**Under-cart tugger that follows floor tape**

**Who and why**
- We sell handling equipment from a catalogue to small factories and stores. They push carts by hand along the same routes all day.
- They want a driverless tugger that follows magnetic tape (30 or 50 mm wide), goes under a cart, couples and tows it.

**Customers' carts (fixed)**
- 600 mm wide, with 470 mm clear between the castors. Keep 15 mm free on each side, handles included.
- Lowest bar 370 mm above the floor.
- The catch is a 24 mm slot in a bar between 370 and 390 mm high.
- The cart's fixed rear castors stand 530 mm behind the catch.

**Targets**
- Tow 200 kg at 50 m/min; starting pull up to 320 N on a clean, dry floor.
- Six hours per charge, from customers' 24 V chargers.
- Tape curves down to 0.8 m radius.
- Floor joints up to 5 mm; falls up to 1%.
- Length at most 1350 mm, mass at most 110 kg.
- Couples and releases without help.

**Safety and service**
- People walk the same aisles: ISO 3691-4. It must stop short of a person standing in its path.
- A 250 N push on the front, in the middle or at a corner, does no damage.
- One person can push a dead vehicle away and change its batteries without lifting the vehicle.
- Controls and emergency stop at the front end.

**Environment**
- Indoors, dry, dusty concrete, 5 to 40 °C.

**Business**
- 200 a year. Build cost aim 6,500 euros, list price 13,000 euros.
- We have a general metal shop with cutting, forming, machining, welding and coating. Regular suppliers do castings, plastics, rubber, gears, springs, extrusions and electronics.

# The design

**1. What the cart and the floor ask**
- Half of 470 less 15 leaves 220 mm from the centreline to the outermost handle. Side controls need about 40, so the body is 356 wide and the bumper 360.
- The vehicle's pieces add up to about 103 kg, 10 of them ballast, so 303 kg moves. Rolling at 2% takes 59 N, a 1% fall 30 N and starting at 0.3 m/s² 91 N: 180 N in all.
- The 320 N pull acts 380 mm up, in the middle of the catch bar. It tries to lift the nose with 320 × 0.38 = 122 N m.

**2. Keeping the tugger in line with the cart**
- A fixed two-wheel drive axle, 140 ahead of the pin, is the simplest. In an 0.8 m curve, though, the cart turns about its own rear castors, and the two would stand some 50° apart. The tail would hit the cart's castors.
- So the tugger's fixed rear wheels stand 530 behind the tow pin, in line with the cart's. Both then turn about one centre.
- Steering is by a swivelling drive module 670 ahead of the rear axle. An 0.8 m curve needs asin(670/800) = 57°; the stops allow 90°.
- A single steered wheel would need a steering motor and gearbox. Two driven wheels turn the module by their speed difference, which serves the cost aim.
- The price is sweep: in that curve the nose's middle runs about 0.42 m outside the tape.

**3. One row from nose to tail**
- Electrics and controls stand in the nose, then come drive, pin, batteries and rear axle. Stacking batteries over the drive fails on height: the swivel plate's top is already at 256, and a battery is 170 high.
- Two 50 mm swivel castors under the nose keep the vehicle upright at any steering angle. The rear wheels stand 315 apart, as wide as the skirts allow.

**4. Two motors in a 350 mm circle**
- Each wheel gets 8 N m: 2 × 8 / 0.075 = 213 N. The 12 N m peak gives 320 N. A 100 W, 3000 rpm motor with a 28:1 gearhead gives 8 N m and 107 rpm, which is 50 m/min on a 150 mm wheel.
- Gearhead, motor and brake are 150 long. End to end, two of them take 300 before any wheel. They lie side by side instead, one ahead of the axle and one behind, each driving its wheel by an 06B chain between equal 18-tooth sprockets. The module turns inside a 175 mm radius.
- Each 20 mm shaft of 42CrMo4 runs in two 6004 bearings, 26 between centres. Wheel load, drive force and chain pull bend it with about 25 N m at the outer bearing: 32 MPa.
- The carriers are 6061, milled, with the bearing bore and motor slots cut in one set-up. The slots give 5 mm of chain take-up. One dowel places each carrier; the other stands in a slot and only aims it.

**5. Grip on an uneven floor**
- Four springs of about 83 N and the module's weight press the wheels down with an estimated 510 N. Four 16 mm rods in ball bushings guide 8 mm of travel up and 10 down.
- The base plate rocks ±1.9° on two pins, so one wheel may stand 8 mm above the other and both keep their load.
- A crossed-roller ring, 55 × 120 × 15, carries the swivel in little height and leaves a 40 mm bore for cables.

**6. A pin that ducks**
- A 20 mm hardened pin suits the 24 mm slot. It rises 50, from deck level to 400, so it passes the bar by 10.
- The pull bends it with 320 × 38.5 mm = 12.3 N m above its bush: 16 MPa. The size serves wear and knocks.
- Springs pull it up and a crank pushes it down, so it can yield under a cart's bar. The motor gives 3 / 0.0265 = 113 N against 74 N of spring.

**7. Stopping for people**
- The brakes give 2 × 5.5 / 0.075 = 147 N, or 0.48 m/s². From 0.84 m/s, with a delay of 0.185 s, the stop takes 0.88 m. Worn by a tenth and on a 1% fall it takes 1.20 m.
- A bumper alone would need that much stroke. A type 3 safety scanner therefore looks 1.5 m ahead, and drops both contactors through the safety relay without the control board.
- The bumper keeps 20 mm of travel for docking. Ribs at x ±160 land on the sill, so that its guides are spared most of a corner knock.

**8. A dead vehicle and heavy batteries**
- A side lever turns a crank under the head of a rod in the swivel's axis. It raises the drive wheels nearly 7 mm at any steering angle, for about 60 N at the hand, and rests past centre.
- Two 12 V, 40 Ah gel batteries ride in a side drawer with 200 mm of travel. Lithium would be lighter; gel serves the cost aim.
- The drawer's door runs down in a foot that hangs 15 over the floor, 10 clear of a joint. If someone leans on the open drawer, the foot lands once the vehicle has heeled by 15 / 230, or 4°, and holds it there.
- Rolling takes 59.4 N × 0.84 m/s / 0.65 = 77 W from the battery and the controls 46 W: 960 Wh × 0.8 / 123 W = 6.2 h.

**How it is made at 200 a year**
- Chassis: S235, mostly 2.5 mm, laser cut, folded, welded and powder coated. Press tools would not pay. Inside bends equal the thickness, and clinch nuts give the thin sheet its threads.
- Swivel plate: the ring's seat is milled after welding, which would pull it out of true.
- Rear deck, lid, battery door and tray: 5052 aluminium, to save weight on what is lifted or drawn out.
- Wheel shafts, hubs, neck and spacers are turned. The gear and pinion are hobbed.
- Ballast: a 350 mm length of 90 × 40 flat steel, tapped in both ends.
- Tyres: urethane (TPU) moulded on the finished hubs, in one mould for both sides.

**Bought parts**
- Gearmotors with brakes, drivers, chains, bearings, slewing ring, bushings, castors, drawer slides.
- Scanner, tape sensor, encoder, safety relay, contactors, controls, batteries.

**Cables**
- Battery power runs along the right wall, signals mainly along the left.
- Motor, brake and tape-sensor leads go up the swivel bore with slack for turning.
- The battery leads go slack as the drawer comes out.

**Assembly and service**
1. Press in the nuts, weld, mill the seat, coat.
2. Lift the ballast in from below and screw it to both sides. Fit rear axle, scanner, bumper, nose floor and front castors. The scanner's bracket is bolted on behind the bumper, so it goes first.
3. Build the drive module on the bench. Tighten the guide rods last, so that each stands where its bushing is.
4. Lift the module in from below; eight screws hold it.
5. Add encoder, drivers, drive lift, drawer slides and electrics.
6. Lower in the pin unit, hung under the front deck.
7. Fit nose cover, lid and panel, then batteries, door and rear deck.

The pin unit comes out with its deck. The chains are tightened through slots in the guards, with the wheel off.

**Check against the brief**
- Width: met. The main switch lever reaches 217 from the centreline and the lift knob 208, so at least 18 is free.
- Height: met, 356 over the lid hinges with the pin down, under 370.
- Catch and rear-castor line: met, a 20 mm pin and 530.
- Length: met, about 1207 of the 1350.
- Mass: to be weighed. The pieces add up to about 103 kg of the 110, ballast included; the side scanners and larger wheels asked for below come on top.
- 200 kg at 50 m/min: met on paper; the wheels' 107 rpm give the speed, and rolling up a 1% slope takes 59 + 30 = 89 of the 213 N.
- 320 N pull: to be tested. The motors give it, but the tyres need a friction of 320/510 = 0.63. At 0.4, on dust, they hold 204 N, still above the 180 N for starting.
- Six hours: not shown. The 6.2 h pass by only 0.2 h, and gel batteries are usually rated over 20 hours; a six-hour discharge, cold, age and frequent starts all leave less. The battery size has to be worked out again with these, then tested.
- 0.8 m curves: met by geometry, 57° of the 90° of swivel. Braking in such a curve takes up to 54 of the 72 N m that hold against heeling; to be tested.
- 5 mm joints: the drive follows them. The small front castors need about 110 N to climb one from rest. The rear wheels carry about 355 N with the ballast and need 355 × 21.8 / 45 = 172 N. On dust that leaves 32 of the 204 N, less than the 39 N that a 200 kg cart takes to roll, so the tugger sticks if it stops there, and the cart's rear castors, in the same line, have the joint to climb too. With half of the 200 kg on 100 mm castors, these need 981 × 21.8 / 45 = 475 N, more than the full 320 N. Missed from rest, on a clean floor too: larger rear wheels and a short, guarded reverse for a run-up must be worked out before release, with the carts' castor size.
- 1% falls: met on paper; the 180 N for starting and the 1.20 m stop both include one.
- Both tape widths, 24 V charging and the dusty hall at 5 to 40 °C: to be tested.
- Coupling and release: to be tested with carts.
- Stopping short of a person: to be tested on straight runs, loaded and on a fall; the worn stop and 0.25 m of allowances need 1.45 m of the 1.5 m field, and the wear is a guess that the brake's maker must confirm. Missed in tight curves: the nose swings out and the inner flank sweeps sideways. The rear axle is 1140 behind the bumper's face and the scanner 100, so it sees only what lies over 1040 ahead of that axle; the tape of an 0.8 m curve never gets beyond 800. The front field must widen there, which costs aisle width, and a safety scanner on each side must watch the flank; their room, their cost and their view past the cart's castors have to be worked out. When docking, below 0.07 m/s, a field that ended at the bumper would stop the vehicle only by touch. It is set to reach 0.07 × 0.185 + 0.07² / 0.68 + 0.25 = 0.27 m ahead, in a strip 0.4 m wide, which leaves 35 mm to the castors on each side. A cart set askew may halt it; to be tested with carts. The safety chain's performance level and the braking are to be proved for ISO 3691-4.
- 250 N push: to be tested. The side above the wheel arch sees about 19 MPa; the bumper itself has still to be worked out, in the middle and at a corner.
- Pushing a dead vehicle: met on a smooth floor, where 103 kg roll at 2% for 20 N. With the drive raised, the front castors carry 145 + 510 × 670 / 913 = 519 N and need 519 × 15 / 20 = 390 N to climb a 5 mm joint from rest. That is too much for one person, so it is missed there; the nose needs larger castors, and room for them.
- Changing batteries: to be tested. Without ballast the open drawer would leave only 1 to 4 N m against heeling; with it, 16 to 19 are left. A hand leaning on the drawer can still heel the vehicle, for 16 / 0.23 = 70 N at its outer end is enough, but the door's foot then lands and keeps it from tipping.
- Controls at the front: met for the panel and the emergency stop. The main switch is missed; it sits on the right side, 555 behind the bumper's face. It must move to the side of the nose; room for its contact block there has to be worked out. The model below has none of the changes asked for in this list, and must not be released without them.
- Build cost: not costed; bought parts and shop hours, side scanners included, have to be added up against the 6,500 euros. Gel batteries, passive steering and sheet work without press tools serve it.

**Where it is tight**
- The castors hold about 132 N m against the 122 N m that lifts the nose. That is 8% on calculated weights: the load on the front castors must be measured, and if it falls short, weight has to move into the nose.
- Against heeling they would hold only 57 to 60 N m without ballast. Braking at 90° of swivel takes 54 and the open drawer 56. So 10 kg of steel lie across the chassis, just above the rear wheels, and add 10 × 9.81 × 0.157 = 15 N m, which makes 72 to 75. The controller keeps the sideways pull under 110 N, which takes 53. This is the price of the narrow body. The ballast stands over the rear axle, so it adds nothing against the lifting of the nose.

design.py (build123d, millimetres) builds the pieces and their assembly, and ends with product, the parts list, where each made piece names the folder of its shop programs. Its other words: bodies: what moves as one, the first standing still; joins: how the copies of a body hold; joints: a tree, each at 0 in the pose drawn; stops: copies that meet at the end of a range; couples: gears, screws, belts and cables; followers: pushed along until they touch; rolls: how it runs on the floor; springs: their two ends; cables: drawn only; order: each copy with the way it comes from, and how far; show: about six seconds of the product at work; along: threaded on before the wire is fixed; pushed: stays until it is moved on; yearly: how many are made in a year; spec: the ratings, loads, sizes and flows of such a product; drives: what moves each axis; tools: tool points with their payload. Part 1 of 5:

FILE: design.py
"""Tape-guided under-cart tugger: a welded chassis on four castors, driven by a sprung, rocking, swivelling two-wheel module, with a lifting tow pin.

x runs to the right, y rearward from the bumper face, z up. The sides, the front wall and the nose bulkhead are drawn in place on that datum, the other members of the chassis from an origin of their own.
"""
import math
from functools import cache

from build123d import *


# ---------------------------------------------------------------- sheet, plate and threads
THIN, WALL, PLATE, THICK, HEAVY = 1.5, 2.5, 6, 8, 12  # stock thicknesses
PITCH = {3: 0.5, 4: 0.7, 5: 0.8, 6: 1, 8: 1.25}
CLEAR = {3: 3.4, 4: 4.5, 5: 5.5, 6: 6.6, 8: 9}
CLINCH = {3: (4.2, 6.3, 1.5), 4: (5.4, 7.9, 2), 5: (6.4, 8.7, 2), 6: (8.7, 11, 4)}  # self-clinching nuts for thin sheet: shank, body, height; their hardened thread is 0.6 to 0.8 diameters long
STANDOFF = {3: 4.2, 4: 7.1}
EDGE_BREAK = 0.3  # on the panels' cut edges that a hand meets; it is cut but not drawn

# ---------------------------------------------------------------- chassis
LENGTH = 1200
HALF, TOP = 178, 350
INNER, FRAME_TOP = HALF - WALL, TOP - WALL
SILL_Y, FRONT_Y, TALL_Y = 60, 105, 375
SILL_BACK = 100  # where the flange under the sill ends
SILL_Z, SKIRT_Z, LEDGE_Z, SEAT_Z = 40, 55, 135, 225
ARCH_Y, ARCH_Z = (325, 600), 158
SEAT_X, SEAT_Y, RAIL_X = 138, (108, 370), 126  # flanges under the nose cover and the decks
FLOOR_Z, FLOOR_BOLT_X, FLOOR_BOLT_Z = 163, 162, (175, 208)
REAR_FLOOR_BOLTS = [(x, FLOOR_BOLT_Z[0]) for x in (-FLOOR_BOLT_X, FLOOR_BOLT_X)]
FRONT_FLOOR_BOLTS = REAR_FLOOR_BOLTS + [(x, FLOOR_BOLT_Z[1]) for x in (-FLOOR_BOLT_X, 0, FLOOR_BOLT_X)]
TRAY_HALF, SLIDE_T = 105, 13.1  # the bay takes the battery tray between two slides, which want 12.7 to 13.5 a side
SHIM_T, SHIMS = 0.5, 2  # behind each slide; one more or less of them suits the bay as welded and coated
FLOOR_SHIMS = 3  # behind each rear tab of the nose floor; more or fewer of them suit the nose as welded and coated
FLOOR_END = TALL_Y - FLOOR_SHIMS * SHIM_T
BAY_Y, DECK_JOINT = (700, 700 + WALL + 2 * (TRAY_HALF + SLIDE_T + SHIMS * SHIM_T)), 712
BAY_MID = (BAY_Y[0] + WALL + BAY_Y[1]) / 2
FRONT_DECK_SCREWS = [(s * x, y) for x, y in ((164, 410), (136, 488), (136, 528), (136, 620), (164, 690)) for s in (-1, 1)]
REAR_DECK_SCREWS = [(s * 164, y) for y in (745, 930, 1170) for s in (-1, 1)]
SEAT_SCREWS = [(s * 147, y) for y in (170, 340) for s in (-1, 1)]
GROMMET_D, DUCTS, MIDDLE_DUCT = 32, [(-140, 312), (140, 312)], (0, 279)  # signal and power ways through the bulkheads
FLOOR_DUCT, WALL_DUCT, SMALL_GROMMET_D = (-132, 130), (100, 149), 12
DECK_SCREWS = FRONT_DECK_SCREWS + REAR_DECK_SCREWS
DOOR_Y, DOOR_Z, DOOR_T = (ARCH_Y[1], 972), (58, 335), 3
DOOR_FOOT = (60, 15)  # half its width, its height over the floor; it lands when someone leans on the open drawer
DOOR_SCREWS = [(y, z) for z in (165, 310) for y in (DOOR_Y[0] + 30, DOOR_Y[1] - 14)]  # the upper two have knobs
MAIN_SWITCH, CHARGE_SOCKET = (555, 278), (120, 290)

# ---------------------------------------------------------------- nose cover
NOSE_HALF, NOSE_RIM = 168, 156
PANEL_Y, PANEL_Z, PANEL_H, PANEL_LEAN = 74, 222, 133, 16
PANEL = Location(Plane((0, PANEL_Y, PANEL_Z), (1, 0, 0), (0, -math.cos(math.radians(PANEL_LEAN)), math.sin(math.radians(PANEL_LEAN)))))
PANEL_SCREWS = [(x, s) for s in (9, 115) for x in (-160, 0, 160)]
BUTTON_HOLE, BUTTON_PITCH = 22.3, 32  # IEC 60947-5-1 panel hole
BUTTONS = [(-134 + k * BUTTON_PITCH, s) for s in (80, 36) for k in range(4)]
SCREEN, SCREEN_BEZEL, SCREEN_CUT, SCREEN_DEEP = (39, 61), (114, 82), (105, 73), 28
STOP_BUTTON = (129, 61)
LID_T, PANEL_FRAME_T, TONGUE_GAP = 3, 4, 0.3
LID_Y, LID_Z = (113, TALL_Y - 1), TOP - LID_T
HINGE_Y, HINGE_X, HINGE_Z, HINGE_RIVET = (150, 330), NOSE_HALF + 2.5, TOP + 3, (12, 17, 18)  # rivets: along, in on the lid, down the side
LOCK, METER_Y, METER_SCREW, SOUNDER_Y, SOUNDER_STUD = (-140, 243), 160, (26, 23), 288, 34
KEY_SWITCH = (212, 330)
LID_GRIP = ((275, 325), 10)  # finger notch under the lid's left edge

# ---------------------------------------------------------------- bumper and front sensors
BUMPER_HALF, BUMPER_DEEP, BUMPER_Z, BUMPER_R, BUMPER_SKIN = 180, 36, (36, 146), 26, 2
BUMPER_ROD_X, BUMPER_ROD_Z, BUMPER_SCREW = 88, 93, 20
BUMPER_TRAVEL, ROD_D, SLEEVE_D, SLEEVE_FLANGE = 20, 12, 17.5, (22, 2)
BUMPER_STOP_X = 160  # a rib in each end lands on the sill, with the shell still 4 clear of the chassis, so that a knock on a corner does not load the guides
BUSHING_12 = dict(bore=12, d=21, length=57, flange=32, thick=6, screw=4, pitch=11.3, under=1.9)  # LMK12LUU
YOKE_Y, EAR_Y, PAD_Y = SILL_Y + WALL + BUSHING_12["length"], SILL_Y + WALL + 30, BUMPER_SKIN + THICK
SWITCH_BODY, SWITCH_T, SWITCH_HOLES = ((-23, 4.8), (-2.8, 13.1)), 10.3, [(2, 0), (-20.2, 10.3)]  # V-size snap switch, about its plunger
SWITCH_REACH, PLUNGER = 14.2, (-0.7, 1.7)  # pressed 0.5 past its switching point; from there to its bottom, and to where it stands free
SWITCH_SLOT, BUMPER_SWITCH_X = (CLEAR[3] + 2, CLEAR[3]), 125  # each switch is set 1 mm either way
EAR_HALF = 14  # an ear of the yoke spans its switch, whose plunger stands inboard on the left and outboard on the right
BUMPER_SWITCHES = [(x - sum(SWITCH_BODY[0]) / 2, EAR_Y - SWITCH_REACH) for x in (-BUMPER_SWITCH_X, BUMPER_SWITCH_X)]
BUMPER_SWITCH_SCREWS = [(x + u, y + v) for x, y in BUMPER_SWITCHES for u, v in SWITCH_HOLES]
SCANNER_X, SCANNER_Z, SCANNER_H, SCANNER_HEAD = -68, LEDGE_Z + 1, 80, (50, 60)  # head: across its neck and its cap
SCANNER_FOOT, SCANNER_AXIS, SCANNER_GAP = (80, 86, 37), 40, 2
SCANNER_DIP, SCANNER_KINK_Z = 2, BUMPER_Z[1] + 3  # the bracket leans forward above the bumper, so that the scan plane stays under 200 and meets a lying person (ISO 3691-4)
SCANNER = Pos(SCANNER_X, SILL_Y, SCANNER_KINK_Z) * Rot(SCANNER_DIP, 0, 0) * Pos(0, 0, SCANNER_Z - SCANNER_KINK_Z)
FOOT_WAY, HEAD_WAY = ((SCANNER_X - wide / 2 - SCANNER_GAP, SCANNER_X + wide / 2 + SCANNER_GAP) for wide in (SCANNER_FOOT[0], SCANNER_HEAD[1]))
SCANNER_BOLTS = [(SCANNER_X + s * 30, 120) for s in (-1, 1)]  # in the sill, behind the bumper
SCANNER_SCREWS, SCANNER_TAP, CLIP = [(s * 9, 28) for s in (-1, 1)], 9, (-21, 86)
FLOOR_TIE = (40, SILL_Y + SCANNER_FOOT[1] + 8)  # under the nose floor, where the scanner's lead passes behind its foot
RADIO, RADIO_SIZE, RADIO_COVER, RADIO_SCREW = (66, 173), (104, 32, 12), 14, 35
READER, READER_SCREW, READER_BOLTS = (0, 150), 28, [(-20, 86), (20, 86)]
CLIP_EYE = 4.5  # height of a cable in its clip

# ---------------------------------------------------------------- drive module
# All of it, with the tape sensor, turns within a radius of 175, inside the skirts.
SWIVEL_Y, WHEEL_D, WHEEL_W, TRACK, TYRE = 470, 150, 40, 250, 8
AXLE_Z, WHEEL_X, HUB_D, HUB_LONG = WHEEL_D / 2, (TRACK - WHEEL_W) / 2, WHEEL_D - 2 * TYRE, 22
BASE_Z, BASE_HALF = 124, (92, 137)
BASE_TOP = BASE_Z + PLATE
CARRIER_X, CARRIER_WEB, CARRIER_HUB, CARRIER_LOW = 72, 14, (35, 42), 47  # outer face; hub: half its width, its thickness
BEARING_D, BEARING_W, SHAFT_D, SPACER = 42, 12, 20, 14  # 6004-2RS
BEARING_X = (CARRIER_X - 2 * BEARING_W - SPACER, CARRIER_X - BEARING_W)
RETAINER_PCD, SHOULDER_D, WASHER_T, LOCK_WASHER_T = 54, 37, 5, 2.5
SHAFT_LONG = WHEEL_X + HUB_LONG - 1 - BEARING_X[0]
KEY_W, KEY_DEEP, KEY_LONG, KEY_X = 6, 3.5, 28, 106  # DIN 6885 A 6 x 6
CHAIN_PITCH, TEETH, CHAIN_SPAN, TOOTH_W, CHAIN_W = 9.525, 18, 9, 5.3, 13.5  # ISO 606 06B-1; the joining link's clip, 3.3 more, faces the guard
CHAIN_X, MOTOR_Y, SPROCKET_R = CARRIER_X + SPACER, CHAIN_SPAN * CHAIN_PITCH, CHAIN_PITCH / 2 / math.sin(math.pi / TEETH)
MOTOR_X, MOTOR_SIDE, MOTOR_PCD, MOTOR_SHAFT = CARRIER_X - CARRIER_WEB, 90, 104, 18
GEARHEAD_LONG, MOTOR_LONG, BRAKE_LONG, RELEASE_TURN = 58, 57, 35, 60
BRAKE_X = MOTOR_X - GEARHEAD_LONG - MOTOR_LONG - BRAKE_LONG
SLACKEN, TAKE_UP = 1, 5  # the motor slides in its slots, for 2.9 % of wear in the chain
TENSION, SLOT_Y = SLACKEN + TAKE_UP, MOTOR_Y + (TAKE_UP - SLACKEN) / 2
CARRIER_SCREWS, CARRIER_DOWELS, DOWEL_D = [(44, -22), (44, 22), (65, 104)], [(65, 0), (65, 80)], 5
DOWEL_SLOT = (DOWEL_D + 2, DOWEL_D + 0.05)  # the dowel over the axle places a carrier; the far one stands in a slot and only aims it
GUARD_X, GUARD_SCREWS = WHEEL_X - 1.5, [(84, -15), (84, 101)]
SHIELD_Y, TAPE_SPACER, TAPE_DEEP, TAPE_WIDE = -BASE_HALF[1] - 4, 10, 16, 90  # the tape sensor stands off a steel shield, 25 from the nearest motor and 37 from its brake
TAPE_Y, TAPE_Z, TAPE_SCREW, TAPE_BOLTS, TAPE_CLIP = SHIELD_Y - THIN - TAPE_SPACER, 25, 30, [(-35, -127), (35, -127)], (10, -121)
# The base plate rocks under the cradle on two lengthwise pins, until it meets the cradle's edge: one wheel may stand 8 above the other.
CRADLE_HALF, CRADLE_WINDOW, CRADLE_BRIDGE, ROCK_GAP = (75, 68), (52, 30), 10, 2.5
CRADLE_Z, CRADLE_T = BASE_TOP + ROCK_GAP, HEAVY - 0.2  # its top is ground
CRADLE_TOP, ROCKER_Z = CRADLE_Z + CRADLE_T, CRADLE_Z + HEAVY / 2
ROCK = round(math.degrees(math.atan(ROCK_GAP / CRADLE_HALF[0])), 1)
ROCKER_Y, ROCKER_PIN_D, ROCKER_BLOCK, ROCKER_SCREW = 52, 8, (44, 16, 18), 14
ROCKER_SEATS = (15, 10.5)  # both holes are blind, in the cradle and in the block, so that each pin is shut in
ROCKER_BUSH, ROCKER_PLAY = dict(bore=ROCKER_PIN_D, d=10, length=9.5, flange=15, thick=1), 0.1
ROCKER_SCREWS = [(a * ROCKER_SCREW, b * (ROCKER_Y + ROCKER_BLOCK[1] / 2)) for a in (-1, 1) for b in (-1, 1)]
# The cradle's four rods run in long ball bushings, each of which takes 15 of its 20 N m at peak pull. The springs and the module's weight press the wheels down with 510 N.
# The rods are hollow and float 0.5 each way on their screws, which are tightened last, from above, so that each rod stands where its bushing is.
GUIDE_PCD, GUIDE_ROD_D, GUIDE_ROD_BORE, ROD_SEAT = 140, 16, 7, (11, 6)
BUSHING_16 = dict(bore=16, d=28, length=70, flange=37, thick=6, screw=4, pitch=13.4, under=1.9, pilot=32)  # LMKC16LUU
LIMIT_X, LIMIT_LONG, DROOP, BUMP_RING_H = 68, 70, 10, 6
NECK_Z, NECK_D, NECK_H, NECK_PILOT, CABLE_BORE = CRADLE_TOP + LIMIT_LONG - DROOP, 76, 31, 48, 40
TOP_PLATE_Z, TOP_PLATE_D = NECK_Z - THICK, 180
SPRING_LONG = TOP_PLATE_Z - BUSHING_16["thick"] - CRADLE_TOP
BUMP = TOP_PLATE_Z + BUSHING_16["pilot"] - BUSHING_16["length"] - CRADLE_TOP - BUMP_RING_H
RING_BORE, RING_D, RING_H, RING_PCD = 55, 120, 15, (65, 105)  # crossed-roller ring 5515, both rings tapped M5
RING_Z = NECK_Z + NECK_H
RING_TOP, RING_SEAT, GEAR_WAY = RING_Z + RING_H, 2, 84
MOUNT_Z = RING_TOP - RING_SEAT
MOUNT_TOP = MOUNT_Z + THICK
STOP_R, POST_D, BUFFER_D, BUFFER_TAP, SWIVEL_RANGE = 96, 12, 20, 14, 90
BUFFER_TURN = SWIVEL_RANGE + 2 * math.degrees(math.asin((POST_D + BUFFER_D) / 4 / STOP_R))
BUFFERS = [(s * STOP_R * math.sin(math.radians(BUFFER_TURN)), SWIVEL_Y + STOP_R * math.cos(math.radians(BUFFER_TURN))) for s in (-1, 1)]
MODULE, GEAR_TEETH, PINION_TEETH, GEAR_W, GEAR_H, BACKLASH = 1, 80, 24, 8, 22, 0.1
ENCODER_Y, ENCODER_Z, ENCODER_PCD, ENCODER_BOLTS = SWIVEL_Y + MODULE * (GEAR_TEETH + PINION_TEETH) / 2, RING_TOP + 31 + WALL, 28, [(-10, 561), (10, 561)]
ENCODER_PILOT, ENCODER_DOWEL_D, ENCODER_DOWELS = 18, 4, [(-21, 561), (21, 561)]  # dowels and pilot hold the gears' centres within 0.1
DRIVER, DRIVER_SCREWS = (112, 450), [(0, -50), (0, 50)]

# ---------------------------------------------------------------- drive lift
# A rod stands on the cradle, in the swivel's axis. A lever on the left side turns a crank under its head: at any steering angle 60 N raise the wheels by 7, and the crank stays 10 degrees past centre.
ROLLER_D, STUD_D, STUD_PLAIN = 13, 5, 5.5  # cam follower CF5
LIFT_ROD_D, LIFT_ROD_LONG, LIFT_ROD_TAP, LIFT_HEAD_D = 14, 184, 16, 52
LIFT_HEAD_Z = CRADLE_TOP + LIFT_ROD_LONG
LIFT_Y, LIFT_Z, LIFT_THROW, LIFT_TURN = SWIVEL_Y - 3, LIFT_HEAD_Z - DROOP - 1 - ROLLER_D / 2, 18, 100  # at rest the roller lies 1 below the head's lowest place
LIFT_SHAFT_D, LIFT_SHAFT_LONG, LIFT_PLAY, CROSS_PIN_D = 12, 160, 0.5, 4
LIFT_BUSH = dict(bore=LIFT_SHAFT_D, d=14, length=6, flange=20, thick=1)
LIFT_CRANK_T, LIFT_CRANK_BORE, LIFT_BRACKET_T, LIFT_BRACKET_HALF = 15, LIFT_SHAFT_D + 0.1, 5, 15
LIFT_CRANK_X = -LIFT_HEAD_D / 2 - 1 - LIFT_CRANK_T
LIFT_BRACKET_X, LIFT_BOLTS = LIFT_CRANK_X - LIFT_PLAY - LIFT_BUSH["thick"], [(-67, SWIVEL_Y + y) for y in (-7, 7)]
LEVER_X, LEVER_LONG, LEVER_HALF, LEVER_STOP = -HALF - LIFT_BUSH["thick"] - LIFT_PLAY - PLATE, 130, 11, (40, 8.5)  # stops: how far out, and their heads
LIFT_SHAFT_X = LEVER_X - 2
LEVER_STOPS = [tuple(Vector(LIFT_Y, LIFT_Z) + Vector(side * (LEVER_HALF + LEVER_STOP[1] / 2), -LEVER_STOP[0]).rotate(Axis.Z, turn))[:2] for side, turn in ((-1, 0), (1, LIFT_TURN))]

# ---------------------------------------------------------------- tow pin
PIN_Y, PIN_D, STROKE = 610, 20, 50  # ground shafting 20 g6, for a cart's 24 mm catch
PIN_SHEET, PIN_LEG, PIN_FRAME_HALF, PIN_PLUG_Z = PLATE, 46, 68, 312
OVERRUN = 0.6  # the slots go on below the crank's stroke, so that it never jams the block
TOP_PLAY = 3  # roller and slot ends stand clear of the raised block, so that a pin that springs up into a catch lands on its urethane buffer
PIN_FRAME_SCREWS = [(s * 37, y) for y in (504, 541, 635) for s in (-1, 1)]
BUSHING_20 = dict(bore=20, d=32, length=80, flange=42, thick=8, screw=5, pitch=15.2, under=2.9)  # a plain bronze bush, which bears the cart's knocks
PIN_GROOVE = (6.2, 1.5)  # for the set screw's tip
BLOCK_Z, BLOCK_H, BLOCK_BACK, BLOCK_FRONT = 239, 16, 29, -20
THROW, CRANK_Y, CRANK_T, CRANK_BORE = (STROKE + TOP_PLAY) / 2, 30, 13, 8
CRANK_Z, BLOCK_MID = BLOCK_Z + BLOCK_H + TOP_PLAY + ROLLER_D / 2 - THROW, BLOCK_Z + BLOCK_H / 2
PIN_BUFFER_Z = (BLOCK_Z + BLOCK_H, FRAME_TOP - PIN_SHEET - BUSHING_20["length"])
GUIDE_X, GUIDE_D, GUIDE_HEAD, BAR_X, BAR_Y, ANCHOR_EYE = 40, 8, 13, 56, 20, 8.5
BAR_SCREWS, BAR_DROP = [(s * BAR_X, BAR_Y) for s in (-1, 1)], 15  # a bar hangs under the block, which gives the springs their length
ANCHORS, ANCHOR_Z = [(s * 40, -2) for s in (-1, 1)], (BLOCK_Z - BAR_DROP, FRAME_TOP - PIN_SHEET)
PIN_MOTOR_SCREWS = [(s * 14, z) for z in (12, -28) for s in (-1, 1)]
SENSOR_D, SENSOR_LONG, SENSOR_GAP, SENSOR_Z = 8, 30, 1.5, BLOCK_Z + 5  # they see the block's back: "up" holds over 9 mm, "down" over the last 3
PIN_SENSORS = [(-BAR_X, SENSOR_Z), (BAR_X, SENSOR_Z - STROKE)]

# ---------------------------------------------------------------- castors, batteries and electrics
# The castors keep 500 N of the weight. They hold 132 N m against rearing, of which peak pull takes 122, and 72 to 75 N m against heeling, 15 of them by the ballast, of which the brakes take 54 at 90 degrees of swivel
# and the open drawer 56. The controller keeps the sideways part of the pull under 110 N, which is 53 N m.
# The rear wheels stand as far back and as far apart as the skirts allow, on one axle: they alone hold the chassis against most of its heeling.
REAR_Y, CASTOR_D, CASTOR_SLEEVE, AXLE_D, AXLE_END_D, AXLE_SHIM, AXLE_TAP = 1140, 100, 35, 16, 12, 0.5, 20
REAR_TRACK = 2 * (INNER - AXLE_SHIM) - CASTOR_SLEEVE
BALLAST, BALLAST_Z, BALLAST_SCREW = (90, 40), 130, 25  # flat bar over the rear axle, 10 clear of the wheels
BALLAST_SCREWS = (REAR_Y - BALLAST_SCREW, REAR_Y + BALLAST_SCREW)
FRONT_CASTOR_Y, FRONT_TRACK, FRONT_CASTOR_D, FRONT_CASTOR_H, FRONT_CASTOR_BOLT, TRAIL = 205, 280, 50, 70, 22.5, 22
FRONT_CASTOR_BOLTS = [(s * FRONT_TRACK / 2 + a * FRONT_CASTOR_BOLT, FRONT_CASTOR_Y + b * FRONT_CASTOR_BOLT) for s in (-1, 1) for a in (-1, 1) for b in (-1, 1)]
TRAY_Z, TRAY_RIM = 75, 45
TRAY_SCREWS = [(s * 80, z) for s in (-1, 1) for z in (14, 36)]
# Drawn out, the strap's nuts stand clear of the deck. With strap and rods off, the outer battery lifts out; the inner one slides along the flat floor into its place and follows.
DRAWER_TRAVEL, SLIDE_X, SLIDE_H, SLIDE_Z, SLIDE_SCREWS = 200, (-125, 175), 35, TRAY_Z + 25, ((-100, 25, 150), (-75, 50, 125))  # screws: in the bulkhead, in the tray
BATTERY, TERMINAL, POLE_TAP, POLE_FUSE = (165, 197, 170), (55, 78, 12), 9, (20, 14)
END_PAD, BATTERY_GAP, GLIDE = 3, 8, (330, 2.5, 12)  # glide strips on the rims leave the cases 1.5 a side
STRAP_X = INNER - END_PAD - BATTERY[0] - BATTERY_GAP / 2
BATTERY_X = [STRAP_X + s * (BATTERY[0] + BATTERY_GAP) / 2 for s in (-1, 1)]
STRAP, STRAP_SCREW = (200, 30, 15), 8
STRAP_PAD, STRAP_PAD_X, STRAP_GAP = (60, 30, 4), 65, 3  # the foam is squeezed by a quarter
STRAP_Z = TRAY_Z + WALL + BATTERY[2] + STRAP_GAP
PLUG, FUSE, PLUG_SCREW, FUSE_SCREW, PLUG_T = (75, 275), (-30, 275), 10, 28, 15.5
SUPPLY_SCREWS = [(PLUG[0], PLUG[1] + s * PLUG_SCREW) for s in (-1, 1)] + [(FUSE[0] + s * FUSE_SCREW, FUSE[1]) for s in (-1, 1)]
TIE_Y, TIE_Z, WALL_EYE, TIE_EYE, DRIVER_TIES = 572, 328, 10.5, 8.5, [(-86, DRIVER[1] - 8), (86, DRIVER[1] + 30)]  # cable ties on both walls and on the drivers
PLATE_T, PLATE_HALF, PLATE_Y, PLATE_Z = 3, 135, (152, 366), FLOOR_Z + 10
PLATE_TOP, PLATE_SCREWS = PLATE_Z + PLATE_T, [(s * 127, y) for y in (162, 356) for s in (-1, 1)]
RAIL_Y, RAIL_SCREW = 320, 95
BOARD, BOARD_Y, BOARD_Z = (180, 96, 1.6), 212, PLATE_Z + 12
BOARD_HOLES, BOARD_HOLE_D, BOARD_R = [(x, y) for x in (-85, 0, 85) for y in (-43, 43)], 3.2, 3
SOCKET_PITCH = {"PH": 2, "XH": 2.5, "XA": 2.5, "VH": 3.96}  # JST series
SOCKETS = {  # on the board: x, y, series, poles; only sockets with the same pin-out take the same plug
    "left driver": (-75, 33, "XH", 8), "right driver": (-51, 33, "XH", 8), "encoder": (-32, 33, "XH", 4), "pin up": (-19, 33, "XH", 3), "pin down": (-7, 33, "PH", 3), "tape sensor": (6, 33, "XH", 4),
    "safety relay": (21, 33, "XH", 5), "charger": (33, 33, "PH", 2), "pin motor": (42, 33, "VH", 2), "pin supply": (55, 33, "VH", 3), "supply": (72, 33, "VH", 4),
    "panel": (-62, -33, "XH", 9), "scanner": (-37, -33, "PH", 8), "tag reader": (-20, -33, "XH", 4), "radio": (12, -33, "XH", 4), "screen": (29, -33, "XH", 4), "key": (45, -33, "XH", 2),
    "meter": (58, -33, "XA", 2), "sounder": (70, -33, "XA", 3), "battery": (82, -33, "XA", 2),
}
SPRINGS = {  # wire, outside diameter, active coils, free length, fitted length, ends
    "suspension": (3, 36, 8, 75, SPRING_LONG, "closed"),
    "bumper": (1.4, 21.5, 7, 62, SILL_Y - PAD_Y - SLEEVE_FLANGE[1], "closed"),
    "pin": (1.6, 19, 26, 75, ANCHOR_Z[1] - ANCHOR_Z[0] - 2 * ANCHOR_EYE, "hooks"),  # 12 to 37 N; 870 MPa in the hooks
}

# ================================================================ features
UP, DOWN, RIGHT, LEFT, REAR, FRONT = (0, 0, 1), (0, 0, -1), (1, 0, 0), (-1, 0, 0), (0, 1, 0), (0, -1, 0)
PLANES, WAYS, CUT = {"x": Plane.YZ, "y": Plane.XZ, "z": Plane.XY}, {"x": RIGHT, "y": REAR, "z": UP}, Mode.SUBTRACT


def at(x, y, z, way=UP):
    """A place whose z points along way."""
    return Location(Plane((x, y, z), REAR if way[0] else RIGHT, way))


def circle_of(pcd, count, start=0):
    return [(pcd / 2 * math.cos(a), pcd / 2 * math.sin(a)) for a in (math.radians(start + k * 360 / count) for k in range(count))]


def corners_of(u, v):
    return [(a * u, b * v) for a in (-1, 1) for b in (-1, 1)]


def about(centre, points):
    return [(centre[0] + u, centre[1] + v) for u, v in points]


def both_ends(points):
    """Points of the right-hand drive unit, and those of the left-hand one, which is the same turned half round."""
    return [(s * u, s * v) for s in (1, -1) for u, v in points]


def mirrored(half):
    """The right half of an outline, completed by its left half."""
    return half + [(-c[0], *c[1:]) for c in reversed(half)]


def rect(us, vs, radius=0):
    return [(us[0], vs[0], radius), (us[1], vs[0], radius), (us[1], vs[1], radius), (us[0], vs[1], radius)]


def pm(half, centre=0):
    return centre - half, centre + half


def outline(corners):
    """A sketch through corners (u, v) or (u, v, radius)."""
    with BuildSketch() as s:
        Polygon(*[c[:2] for c in corners], align=None)
        for u, v, radius in (c for c in corners if len(c) > 2 and c[2]):
            fillet(s.vertices().sort_by_distance((u, v, 0))[0], radius)
    return s.sketch


def push(axis, sketch, span, mode=Mode.ADD):
    """Extrudes a sketch over span along an axis. Its u and v are (y, z), (x, z) or (x, y)."""
    extrude(sketch.moved(Location(Vector(WAYS[axis]) * min(span)) * PLANES[axis].location), abs(span[1] - span[0]), dir=WAYS[axis], mode=mode)


def prism(axis, corners, span, mode=Mode.ADD):
    push(axis, outline(corners), span, mode)


def rounds(axis, points, d, span, mode=Mode.ADD):
    with BuildSketch() as s, Locations(*points):
        Circle(d / 2)
    push(axis, s.sketch, span, mode)


def holes(axis, points, d, span):
    rounds(axis, points, d, span, CUT)


def slots(axis, points, length, width, span, turn=0):
    with BuildSketch() as s, Locations(*points):
        SlotOverall(length, width, rotation=turn)
    push(axis, s.sketch, span, CUT)


def hexagon(across, span):
    with BuildSketch() as s:
        RegularPolygon(across / 2, 6, major_radius=False)
    return s.sketch.moved(Pos(0, 0, span[0])), span[1] - span[0]


def folded(axis, corners, thickness, span, radius=None):
    """Sheet folded through the corners of one face. It lies left of that line, or right if thickness is negative; the inside radius is one thickness."""
    t, line = abs(thickness), [Vector(*c) for c in corners]
    ways = [(b - a).normalized() for a, b in zip(line, line[1:])]
    near, far = [], []
    for p, a, b in zip(line, ways[:1] + ways, ways + ways[-1:]):
        q = p + Vector(-a.Y - b.Y, a.X + b.X) * (thickness / (1 + a.dot(b)))
        turn, inside = a.cross(b).Z * thickness, radius or t
        radii = (0, 0) if abs(turn) < 1e-9 else (inside + t, inside) if turn > 0 else (inside, inside + t)
        near.append((p.X, p.Y, radii[0]))
        far.append((q.X, q.Y, radii[1]))
    prism(axis, near + far[::-1], span)


def turned(profile, mode=Mode.ADD):
    """Revolves (radius, z) corners about z."""
    revolve(outline(profile).moved(Plane.XZ.location), Axis.Z, mode=mode)


def sleeve(bore, d, span, edge=0.5):
    """The profile of a plain ring with broken edges."""
    (a, b), r, s = span, bore / 2, d / 2
    outside = [(s - edge, a), (s, a + edge), (s, b - edge), (s - edge, b)]
    return [(r + edge, a), *outside, (r + edge, b), (r, b - edge), (r, a + edge)] if bore else [(0, a), *outside, (0, b)]


def blind(places, d, depth, core):
    """Blind holes, reamed or tapped to d over depth, with the drilled core and its point below."""
    deep = depth + 3 * (d - core)
    with BuildPart() as tool:
        turned([(0, 0), (d / 2, 0), (d / 2, -depth), *([(core / 2, -depth), (core / 2, -deep)] if core < d else []), (0, -deep - 0.3 * core)])
    with Locations(*places):
        add(tool.part, mode=CUT)


def tapped(places, d, depth):
    blind(places, d, depth, round(d - PITCH[d], 1))


def countersunk(points, d, top, thickness):
    """Seats for ISO 10642 heads."""
    holes("z", points, CLEAR[d], (top - thickness, top))
    with Locations(*[(u, v, top) for u, v in points]):
        Cone(0.12 * d, 1.12 * d, d, align=(Align.CENTER, Align.CENTER, Align.MAX), mode=CUT)


def keyway(bore, span):
    prism("z", rect((0, bore / 2 + 2.8), pm(KEY_W / 2)), span, CUT)


def involute(teeth):
    """The sketch of a spur gear of 20 degrees, with a tooth on +x."""
    pitch = MODULE * teeth / 2
    base, root, tip = pitch * math.cos(math.radians(20)), pitch - 1.25 * MODULE, pitch + MODULE
    roll = lambda r: math.sqrt(max(r * r / base ** 2 - 1, 0)) - math.acos(min(base / r, 1))
    half = lambda r: (math.pi * MODULE / 2 - BACKLASH) / 2 / pitch + roll(pitch) - roll(r)
    polar = lambda r, a: (r * math.cos(a), r * math.sin(a))
    radii, step = [root + (tip - root) * k / 5 for k in range(6)], 2 * math.pi / teeth
    with BuildSketch() as s:
        edges = []
        for a in (k * step for k in range(teeth)):
            up, down = [polar(r, a - half(r)) for r in radii], [polar(r, a + half(r)) for r in reversed(radii)]
            edges += [Edge.make_spline(up), Edge.make_three_point_arc(up[-1], polar(tip, a), down[0]), Edge.make_spline(down),
                      Edge.make_three_point_arc(down[-1], polar(root, a + step / 2), polar(root, a + step - half(root)))]
        make_face(edges)
    return s.sketch


# ================================================================ chassis
def side_features(hand):
    """What both sides share: the skirt with its wheel arch and its lug for the rear axle, the seat of the nose cover and the deck rail."""
    wall, seat, rail = (hand * INNER, hand * HALF), SEAT_Z - 2 * WALL, FRAME_TOP - 2 * WALL
    lug = about((REAR_Y, 0), [(-35, SKIRT_Z), (-14, CASTOR_D / 2 - 14), (14, CASTOR_D / 2 - 14), (35, SKIRT_Z)])
    prism("x", [(SILL_Y, SILL_Z, 4), (FRONT_Y, SILL_Z, 10), (FRONT_Y + 30, SKIRT_Z, 10), (ARCH_Y[0], SKIRT_Z, 8), (ARCH_Y[0], ARCH_Z, 12), (ARCH_Y[1], ARCH_Z, 12),
                (ARCH_Y[1], SKIRT_Z, 4), *[(y, z, 10) for y, z in lug], (LENGTH, SKIRT_Z, 4), (LENGTH, rail), (TALL_Y, rail), (TALL_Y, seat - 4, 2), (SEAT_Y[1], seat - 4, 2), (SEAT_Y[1], seat),
                (FRONT_Y, seat), (FRONT_Y, LEDGE_Z, 2.5), (SILL_Y, LEDGE_Z, 4)], wall)
    folded("y", [(hand * HALF, seat - 3), (hand * HALF, SEAT_Z), (hand * SEAT_X, SEAT_Z)], hand * WALL, SEAT_Y)
    folded("y", [(hand * HALF, rail - 3), (hand * HALF, FRAME_TOP), (hand * RAIL_X, FRAME_TOP)], hand * WALL, (TALL_Y, LENGTH))
    holes("z", SEAT_SCREWS, CLINCH[5][0], (SEAT_Z - WALL, SEAT_Z))
    holes("z", DECK_SCREWS, CLINCH[5][0], (FRAME_TOP - WALL, FRAME_TOP))
    holes("x", [(REAR_Y, CASTOR_D / 2)], 8.4, wall)
    holes("x", [(y, BALLAST_Z) for y in BALLAST_SCREWS], CLEAR[8], wall)


def make_left_side():
    with BuildPart() as p:
        side_features(-1)
        holes("x", [(LIFT_Y, LIFT_Z)], LIFT_BUSH["d"] + 0.1, (-HALF, -INNER))
        holes("x", LEVER_STOPS, CLINCH[5][0], (-HALF, -INNER))
    return p.part


def make_right_side():
    with BuildPart() as p:
        side_features(1)
        prism("x", rect((BAY_Y[0] + 5, BAY_Y[1] - 2.5), (TRAY_Z - 13, 310), 3), (INNER, HALF), CUT)  # way out for the battery drawer
        holes("x", DOOR_SCREWS, CLINCH[5][0], (INNER, HALF))
        holes("x", [MAIN_SWITCH], BUTTON_HOLE, (INNER, HALF))
        holes("x", [(TIE_Y, TIE_Z)], CLEAR[4], (INNER, HALF))
    return p.part


def make_front_wall():
    """Sill, ledge and front face folded from one blank, with a lip that closes the overhang of the panel."""
    sill, ledge, face = (SILL_Y, SILL_Y + WALL), (LEDGE_Z - WALL, LEDGE_Z), (FRONT_Y, FRONT_Y + WALL)
    step = SCANNER_Z + SCANNER_FOOT[2] + 2 * WALL
    with BuildPart() as p:
        folded("x", [(SILL_BACK, SILL_Z), (SILL_Y, SILL_Z), (SILL_Y, LEDGE_Z), (FRONT_Y, LEDGE_Z), (FRONT_Y, SEAT_Z - 2 * WALL)], -WALL, pm(INNER))
        folded("x", [(FRONT_Y, SEAT_Z - 10), (FRONT_Y, SEAT_Z - WALL), (82, SEAT_Z - WALL)], -WALL, pm(NOSE_HALF - WALL - 0.5))
        for x in pm(BUMPER_ROD_X):
            holes("y", [(x, BUMPER_ROD_Z)], ROD_D + 1, sill)
            holes("y", about((x, BUMPER_ROD_Z), corners_of(BUSHING_12["pitch"], BUSHING_12["pitch"])), CLINCH[4][0], sill)
        slots("z", BUMPER_SWITCH_SCREWS, *SWITCH_SLOT, ledge, 90)
        holes("y", SCANNER_BOLTS, CLINCH[5][0], sill)
        prism("z", rect(FOOT_WAY, pm(8, FRONT_Y), 2), (ledge[0], step), CUT)  # the scanner's window runs on through the fold below and the lip above
        prism("z", rect(HEAD_WAY, (SILL_Y, face[1])), (step, SEAT_Z), CUT)
        holes("z", [CLIP], CLINCH[4][0], ledge)
        slots("z", [(x, 84) for x, _ in [CLIP, *BUMPER_SWITCH_SCREWS[1::2]]], 20, 10, (SEAT_Z - WALL, SEAT_Z), 90)  # a driver's way through the lip
        holes("z", READER_BOLTS, CLEAR[4], (SILL_Z, SILL_Z + WALL))
        holes("y", FRONT_FLOOR_BOLTS, CLEAR[6], face)
        holes("y", [(x, RADIO[1]) for x in pm(RADIO_SCREW, RADIO[0])], CLEAR[4], face)
        holes("y", [RADIO, WALL_DUCT], SMALL_GROMMET_D, face)
    return p.part


def bulkhead(y, way, bottom, lip):
    """A cross wall whose top lip lies between the deck rails."""
    prism("y", rect(pm(INNER), (bottom, FRAME_TOP - 2 * WALL)), (y, y + way * WALL))
    folded("x", [(y, FRAME_TOP - 10), (y, FRAME_TOP), (y + way * lip, FRAME_TOP)], -way * WALL, pm(RAIL_X - 0.5))


def make_nose_bulkhead():
    with BuildPart() as p:
        bulkhead(TALL_Y, 1, FLOOR_Z, 20)
        holes("y", DUCTS + [MIDDLE_DUCT], GROMMET_D, (TALL_Y, TALL_Y + WALL))
        holes("y", REAR_FLOOR_BOLTS, CLEAR[6], (TALL_Y, TALL_Y + WALL))
    return p.part


def make_bay_bulkhead():
    with BuildPart() as p:
        bulkhead(0, 1, SKIRT_Z, 22)
        holes("y", DUCTS[1:], GROMMET_D, (0, WALL))
        for x in (-150, -45, 60):
            prism("y", rect((x, x + 90), (SLIDE_Z + 30, 248), 15), (0, WALL), CUT)
        holes("y", SUPPLY_SCREWS + [(x, SLIDE_Z) for x in SLIDE_SCREWS[0]], CLINCH[4][0], (0, WALL))
    return p.part


def make_tail_plate():
    with BuildPart() as p:
        bulkhead(0, -1, SKIRT_Z, 20)
        holes("y", [CHARGE_SOCKET], BUTTON_HOLE, (-WALL, 0))
    return p.part


DRIVER_BOLTS = [q for x in pm(DRIVER[0]) for q in about((x, DRIVER[1]), DRIVER_SCREWS)]


def make_swivel_plate(seated=True):
    """The ring's seat and the dowel holes are cut in one set-up, after welding."""
    span = (0, THICK)
    with BuildPart() as p:
        prism("z", mirrored([(INNER, TALL_Y + WALL), (INNER, 525), (60, 530, 20), (30, 573, 8)]), span)
        holes("z", [(0, SWIVEL_Y)], GEAR_WAY, span)
        for x in pm(136):
            prism("z", rect(pm(24, x), pm(36, DRIVER[1]), 12), span, CUT)
        countersunk(BUFFERS, 6, THICK, THICK)
        holes("z", ENCODER_BOLTS + DRIVER_BOLTS, 4, span)
        holes("z", LIFT_BOLTS, 5, span)
        if seated:
            holes("z", [(0, SWIVEL_Y)], RING_D, (0, RING_SEAT))
            with Locations((0, SWIVEL_Y, 0)):
                Cone(RING_D / 2 + 0.5, RING_D / 2, 0.5, align=(Align.CENTER, Align.CENTER, Align.MIN), mode=CUT)
            holes("z", about((0, SWIVEL_Y), circle_of(RING_PCD[1], 8, 22.5)), CLEAR[5], span)
            holes("z", ENCODER_DOWELS, ENCODER_DOWEL_D, span)
    return p.part


BAY_FLOOR_HOLES = corners_of(INNER - 15, TRAY_HALF - 5)  # they hold it on the machine


def make_bay_floor():
    half = BAY_Y[1] - BAY_MID
    with BuildPart() as p:
        prism("z", rect(pm(INNER), pm(half)), (0, WALL))
        prism("z", rect(pm(INNER - 25), pm(half - 20), 25), (0, WALL), CUT)
        holes("z", BAY_FLOOR_HOLES, CLEAR[5], (0, WALL))
    return p.part


def make_castor_beam():
    pad = FRONT_TRACK / 2 - 35
    with BuildPart() as p:
        prism("z", mirrored([(pad - 20, 0, 15), (pad, -33, 8), (INNER, -33), (INNER, 33)]), (0, PLATE))
        holes("z", about((0, -FRONT_CASTOR_Y), FRONT_CASTOR_BOLTS), 6, (0, PLATE))
    return p.part


AXLE_HALF, AXLE_SHOULDER, AXLE_END_R = INNER - AXLE_SHIM - 0.5, (REAR_TRACK - CASTOR_SLEEVE) / 2, AXLE_END_D / 2 - 0.015
AXLE_END = [(AXLE_D / 2, AXLE_SHOULDER), (AXLE_END_R, AXLE_SHOULDER), (AXLE_END_R, AXLE_HALF - 0.5), (AXLE_END_R - 0.5, AXLE_HALF)]


def make_rear_axle():  # each screw clamps skirt, shim and the wheel's sleeve against a shoulder
    with BuildPart() as p:
        turned([(0, 0), (AXLE_D / 2, 0), *AXLE_END, (0, AXLE_HALF)])
        tapped([at(0, 0, AXLE_HALF)], 8, AXLE_TAP)
        mirror(about=Plane.XY)
    return p.part


def make_ballast_bar():  # across the chassis; shims at its ends take up the gap to the sides
    half = INNER - AXLE_SHIM
    with BuildPart() as p:
        prism("x", rect(pm(BALLAST[0] / 2), pm(BALLAST[1] / 2)), pm(half))
        tapped([at(s * half, y, 0, (s, 0, 0)) for s in (-1, 1) for y in pm(BALLAST_SCREW)], 8, AXLE_TAP)
    return p.part


def make_front_deck():
    with BuildPart() as p:
        prism("z", rect(pm(HALF), (TALL_Y, DECK_JOINT - 0.5), 2), (0, WALL))
        holes("z", FRONT_DECK_SCREWS + PIN_FRAME_SCREWS, CLEAR[5], (0, WALL))
        holes("z", [(0, PIN_Y)], PIN_D + 2, (0, WALL))
    return p.part


def make_rear_deck():
    with BuildPart() as p:
        prism("z", rect(pm(HALF), (DECK_JOINT + 0.5, LENGTH), 2), (0, WALL))
        holes("z", REAR_DECK_SCREWS, CLEAR[5], (0, WALL))
    return p.part


def make_nose_floor():
    ends, tab, (low, high) = (FRONT_Y + WALL, FLOOR_END), (FLOOR_BOLT_X - 13, INNER - 1), (z + 10 - FLOOR_Z for z in FLOOR_BOLT_Z)
    with BuildPart() as p:
        prism("z", rect(pm(tab[1]), (ends[0] + 2 * THIN, ends[1] - 2 * THIN)), (0, THIN))
        for s in (-1, 1):
            folded("x", [(ends[0], high), (ends[0], 0), (ends[1], 0), (ends[1], low)], THIN, (s * tab[0], s * tab[1]))
        folded("x", [(ends[0], high), (ends[0], 0), (ends[0] + 10, 0)], THIN, pm(13))
        holes("y", about((0, -FLOOR_Z), FRONT_FLOOR_BOLTS), CLINCH[6][0], (ends[0], ends[0] + THIN))
        holes("y", about((0, -FLOOR_Z), REAR_FLOOR_BOLTS), CLINCH[6][0], (ends[1] - THIN, ends[1]))
        holes("z", PLATE_SCREWS, STANDOFF[4], (0, THIN))
        holes("z", [FLOOR_DUCT], GROMMET_D, (0, THIN))
        prism("z", rect(FOOT_WAY, (SILL_Y, SILL_Y + SCANNER_FOOT[1] + SCANNER_GAP), 5), (0, THIN), CUT)
    return p.part


def make_electrical_plate():
    with BuildPart() as p:
        prism("z", rect(pm(PLATE_HALF), PLATE_Y, 5), (0, PLATE_T))
        holes("z", PLATE_SCREWS, CLEAR[4], (0, PLATE_T))
        holes("z", about((0, BOARD_Y), BOARD_HOLES), STANDOFF[3], (0, PLATE_T))
        holes("z", [(x, RAIL_Y) for x in pm(RAIL_SCREW)], CLINCH[4][0], (0, PLATE_T))
    return p.part


def make_control_board():
    with BuildPart() as p:
        prism("z", rect(pm(BOARD[0] / 2), pm(BOARD[1] / 2), BOARD_R), (0, BOARD[2]))
        holes("z", BOARD_HOLES, BOARD_HOLE_D, (0, BOARD[2]))
    return p.part


# ================================================================ battery drawer
def make_battery_door():
    """The front of the drawer: its four screws lock the drawer in."""
    with BuildPart() as p:
        first, *others = rect(DOOR_Y, DOOR_Z, 4)
        half, low = DOOR_FOOT
        foot = [(BAY_MID + u, v, 8) for u, v in ((-half - 15, DOOR_Z[0]), (-half, low), (half, low), (half + 15, DOOR_Z[0]))]
        prism("x", [first, *foot, *others], (0, DOOR_T))
        holes("x", DOOR_SCREWS + about((BAY_MID, TRAY_Z), TRAY_SCREWS), CLEAR[5], (0, DOOR_T))
        slots("x", [(BAY_MID, 275)], 100, 28, (0, DOOR_T))  # hand hold
    return p.part

def make_battery_tray():
    back = BATTERY_X[0] - BATTERY[0] / 2 - END_PAD - WALL
    with BuildPart() as p:
        folded("x", [(-TRAY_HALF, TRAY_RIM), (-TRAY_HALF, 0), (TRAY_HALF, 0), (TRAY_HALF, TRAY_RIM)], WALL, (back + 2 * WALL, HALF - 2 * WALL))
        folded("y", [(back, TRAY_RIM), (back, 0), (HALF, 0), (HALF, TRAY_RIM)], WALL, pm(TRAY_HALF - 10))
        holes("z", [(STRAP_X, y) for y in pm(STRAP_SCREW)], CLINCH[6][0], (0, WALL))
        holes("y", [(x, SLIDE_Z - TRAY_Z) for x in SLIDE_SCREWS[1]], CLEAR[4], pm(TRAY_HALF))
        holes("x", TRAY_SCREWS, CLINCH[5][0], (INNER, HALF))
    return p.part


def make_battery_strap():
    long, wide, high = STRAP
    with BuildPart() as p:
        prism("x", rect(pm(wide / 2), (0, high)), pm(long / 2))
        holes("z", [(0, y) for y in pm(STRAP_SCREW)], CLEAR[6], (0, high))
    return p.part


def make_slide_shim():
    with BuildPart() as p:
        prism("z", rect(SLIDE_X, pm(SLIDE_H / 2), 3), (0, SHIM_T))
        holes("z", [(x, 0) for x in SLIDE_SCREWS[0]], CLEAR[5], (0, SHIM_T))
    return p.part


# ================================================================ nose cover
def behind_panel(z):
    """y of the panel's inner face at a height."""
    lean = math.radians(PANEL_LEAN)
    return PANEL_Y + (z - PANEL_Z) * math.tan(lean) + THIN / math.cos(lean)


def nose_side_features(hand):
    x, low, high = hand * NOSE_HALF, SEAT_Z + 2 * WALL, LID_Z - 2 * WALL
    prism("x", [(behind_panel(PANEL_Z), PANEL_Z), (FRONT_Y - 0.5, PANEL_Z), (FRONT_Y - 0.5, low + 2, 1), (SEAT_Y[0], low + 2, 1), (SEAT_Y[0], low),
                (LID_Y[1], low), (LID_Y[1], high), (behind_panel(high), high)], (x - hand * WALL, x))
    folded("y", [(hand * SEAT_X, SEAT_Z), (x, SEAT_Z), (x, low + 3)], hand * WALL, SEAT_Y)
    folded("y", [(x, high - 3), (x, LID_Z), (hand * NOSE_RIM, LID_Z)], hand * WALL, LID_Y)
    holes("z", SEAT_SCREWS, CLEAR[5], (SEAT_Z, SEAT_Z + WALL))


def make_left_nose_side():
    with BuildPart() as p:
        nose_side_features(-1)
        prism("x", rect(LID_GRIP[0], pm(LID_GRIP[1], LID_Z), 4), (-NOSE_HALF, -NOSE_RIM), CUT)
    return p.part


def make_right_nose_side():
    wall = (NOSE_HALF - WALL, NOSE_HALF)
    with BuildPart() as p:
        nose_side_features(1)
        holes("x", [(y, HINGE_Z - HINGE_RIVET[2]) for mid in HINGE_Y for y in pm(HINGE_RIVET[0], mid)], 3.1, wall)
        holes("x", [KEY_SWITCH], 12.2, wall)
    return p.part


def make_nose_back():  # a tie between the sides of the cover
    with BuildPart() as p:
        prism("y", rect(pm(NOSE_HALF - WALL), (SEAT_Z + 6, SEAT_Z + 30)), (-THIN, 0))
    return p.part


def make_panel_frame():
    span = (-THIN - PANEL_FRAME_T, -THIN)
    with BuildPart() as p:
        prism("z", rect(pm(NOSE_HALF - WALL), (2, PANEL_H - 9)), span)
        prism("z", rect(pm(153), (16, 108), 5), span, CUT)
        holes("z", PANEL_SCREWS, 4, span)
    return p.part


def make_panel():
    span = (-THIN, 0)
    with BuildPart() as p:
        prism("z", rect(pm(NOSE_HALF), (0, PANEL_H), 2), span)
        holes("z", BUTTONS + [STOP_BUTTON], BUTTON_HOLE, span)
        prism("z", rect(pm(SCREEN_CUT[0] / 2, SCREEN[0]), pm(SCREEN_CUT[1] / 2, SCREEN[1]), 1), span, CUT)
        holes("z", PANEL_SCREWS, CLEAR[4], span)
    return p.part


def make_screen_clamp():
    v, deep = SCREEN_CUT[1] / 2 + 2, -SCREEN_DEEP
    with BuildPart() as p:
        folded("x", [(-v, -THIN), (-v, deep), (v, deep), (v, -THIN)], -THIN, pm(25))
        holes("z", [(x, 0) for x in pm(15)], CLEAR[4], (deep - THIN, deep))
    return p.part


def make_lid():
    span = (0, LID_T)
    with BuildPart() as p:
        prism("z", rect(pm(NOSE_HALF), LID_Y, 2), span)
        prism("z", rect(pm(21), pm(18, METER_Y), 1), span, CUT)
        holes("z", about((0, METER_Y), corners_of(*METER_SCREW)), CLINCH[3][0], span)
        slots("z", [(x, SOUNDER_Y + 8 * (k - 2.5)) for x in pm(12) for k in range(6)], 17, 4, span)
        holes("z", [(x, SOUNDER_Y) for x in pm(SOUNDER_STUD)], 3, span)
        holes("z", [LOCK], 12.2, span)
        holes("z", [(HINGE_X - HINGE_RIVET[1], y) for mid in HINGE_Y for y in pm(HINGE_RIVET[0], mid)], 3.1, span)
    return p.part


# ================================================================ bumper and sensor brackets
def make_bumper_face():
    with BuildPart() as p:
        folded("z", [(-BUMPER_HALF, BUMPER_DEEP), (-BUMPER_HALF, 0), (BUMPER_HALF, 0), (BUMPER_HALF, BUMPER_DEEP)], BUMPER_SKIN,
               (BUMPER_Z[0] + PLATE, BUMPER_Z[1] - PLATE), BUMPER_R - BUMPER_SKIN)
        holes("y", [(x, z) for x in pm(BUMPER_ROD_X) for z in pm(BUMPER_SCREW, BUMPER_ROD_Z)], CLEAR[5], (0, BUMPER_SKIN))
        holes("y", [(x, BUMPER_ROD_Z) for x in pm(BUMPER_ROD_X)], 6, (0, BUMPER_SKIN))
    return p.part


CAP_ROUND = 4


def make_bumper_cap():
    with BuildPart() as p:
        prism("z", mirrored([(BUMPER_HALF, 0, BUMPER_R), (BUMPER_HALF, BUMPER_DEEP)]), (0, PLATE))
        fillet(p.edges().group_by(Axis.Z)[-1].sort_by(Axis.Y)[:-1], CAP_ROUND)
    return p.part


def make_bumper_stop():  # between the caps; its back meets the flat of the sill
    low, high, back, flat = BUMPER_Z[0] + PLATE, BUMPER_Z[1] - PLATE, SILL_Y - BUMPER_TRAVEL, (SILL_Z + 8, LEDGE_Z - 8)
    with BuildPart() as p:
        prism("x", [(2 * BUMPER_SKIN, low), (BUMPER_DEEP - 2, low), (back, flat[0], 3), (back, flat[1], 3), (BUMPER_DEEP - 2, high), (2 * BUMPER_SKIN, high)], pm(PLATE / 2))
    return p.part


def make_bumper_pad():
    with BuildPart() as p:
        prism("z", rect(pm(11), pm(BUMPER_SCREW + 9), 4), (-THICK, 0))
        holes("z", [(0, v) for v in pm(BUMPER_SCREW)], 5, (-THICK, 0))
        countersunk([(0, 0)], 5, 0, THICK)
    return p.part


BUMPER_ROD_LONG, ROD_TAP = YOKE_Y - PAD_Y, 12


def make_bumper_rod():
    with BuildPart() as p:
        turned(sleeve(0, ROD_D, (0, BUMPER_ROD_LONG)))
        tapped([at(0, 0, BUMPER_ROD_LONG), at(0, 0, 0, DOWN)], 5, ROD_TAP)
    return p.part


SLEEVE_LONG, SLEEVE_BORE = SILL_Y - PAD_Y - BUMPER_TRAVEL - 1, ROD_D + 0.2
SLEEVE_PROFILE = [(SLEEVE_BORE / 2, 0), (SLEEVE_FLANGE[0] / 2, 0), (SLEEVE_FLANGE[0] / 2, SLEEVE_FLANGE[1]), (SLEEVE_D / 2, SLEEVE_FLANGE[1]),
                  (SLEEVE_D / 2, SLEEVE_LONG - 0.5), (SLEEVE_D / 2 - 0.5, SLEEVE_LONG), (SLEEVE_BORE / 2 + 0.4, SLEEVE_LONG), (SLEEVE_BORE / 2, SLEEVE_LONG - 0.4)]


def make_stop_sleeve():  # it seats and guides the spring, and lands 1 after the ribs
    with BuildPart() as p:
        turned(SLEEVE_PROFILE)
    return p.part


def make_nut_plate():  # under a bumper switch
    with BuildPart() as p:
        prism("z", rect((-25, 7), (-4.5, SWITCH_REACH - 0.5), 2), (-WALL, 0))
        holes("z", SWITCH_HOLES, 3, (-WALL, 0))
    return p.part
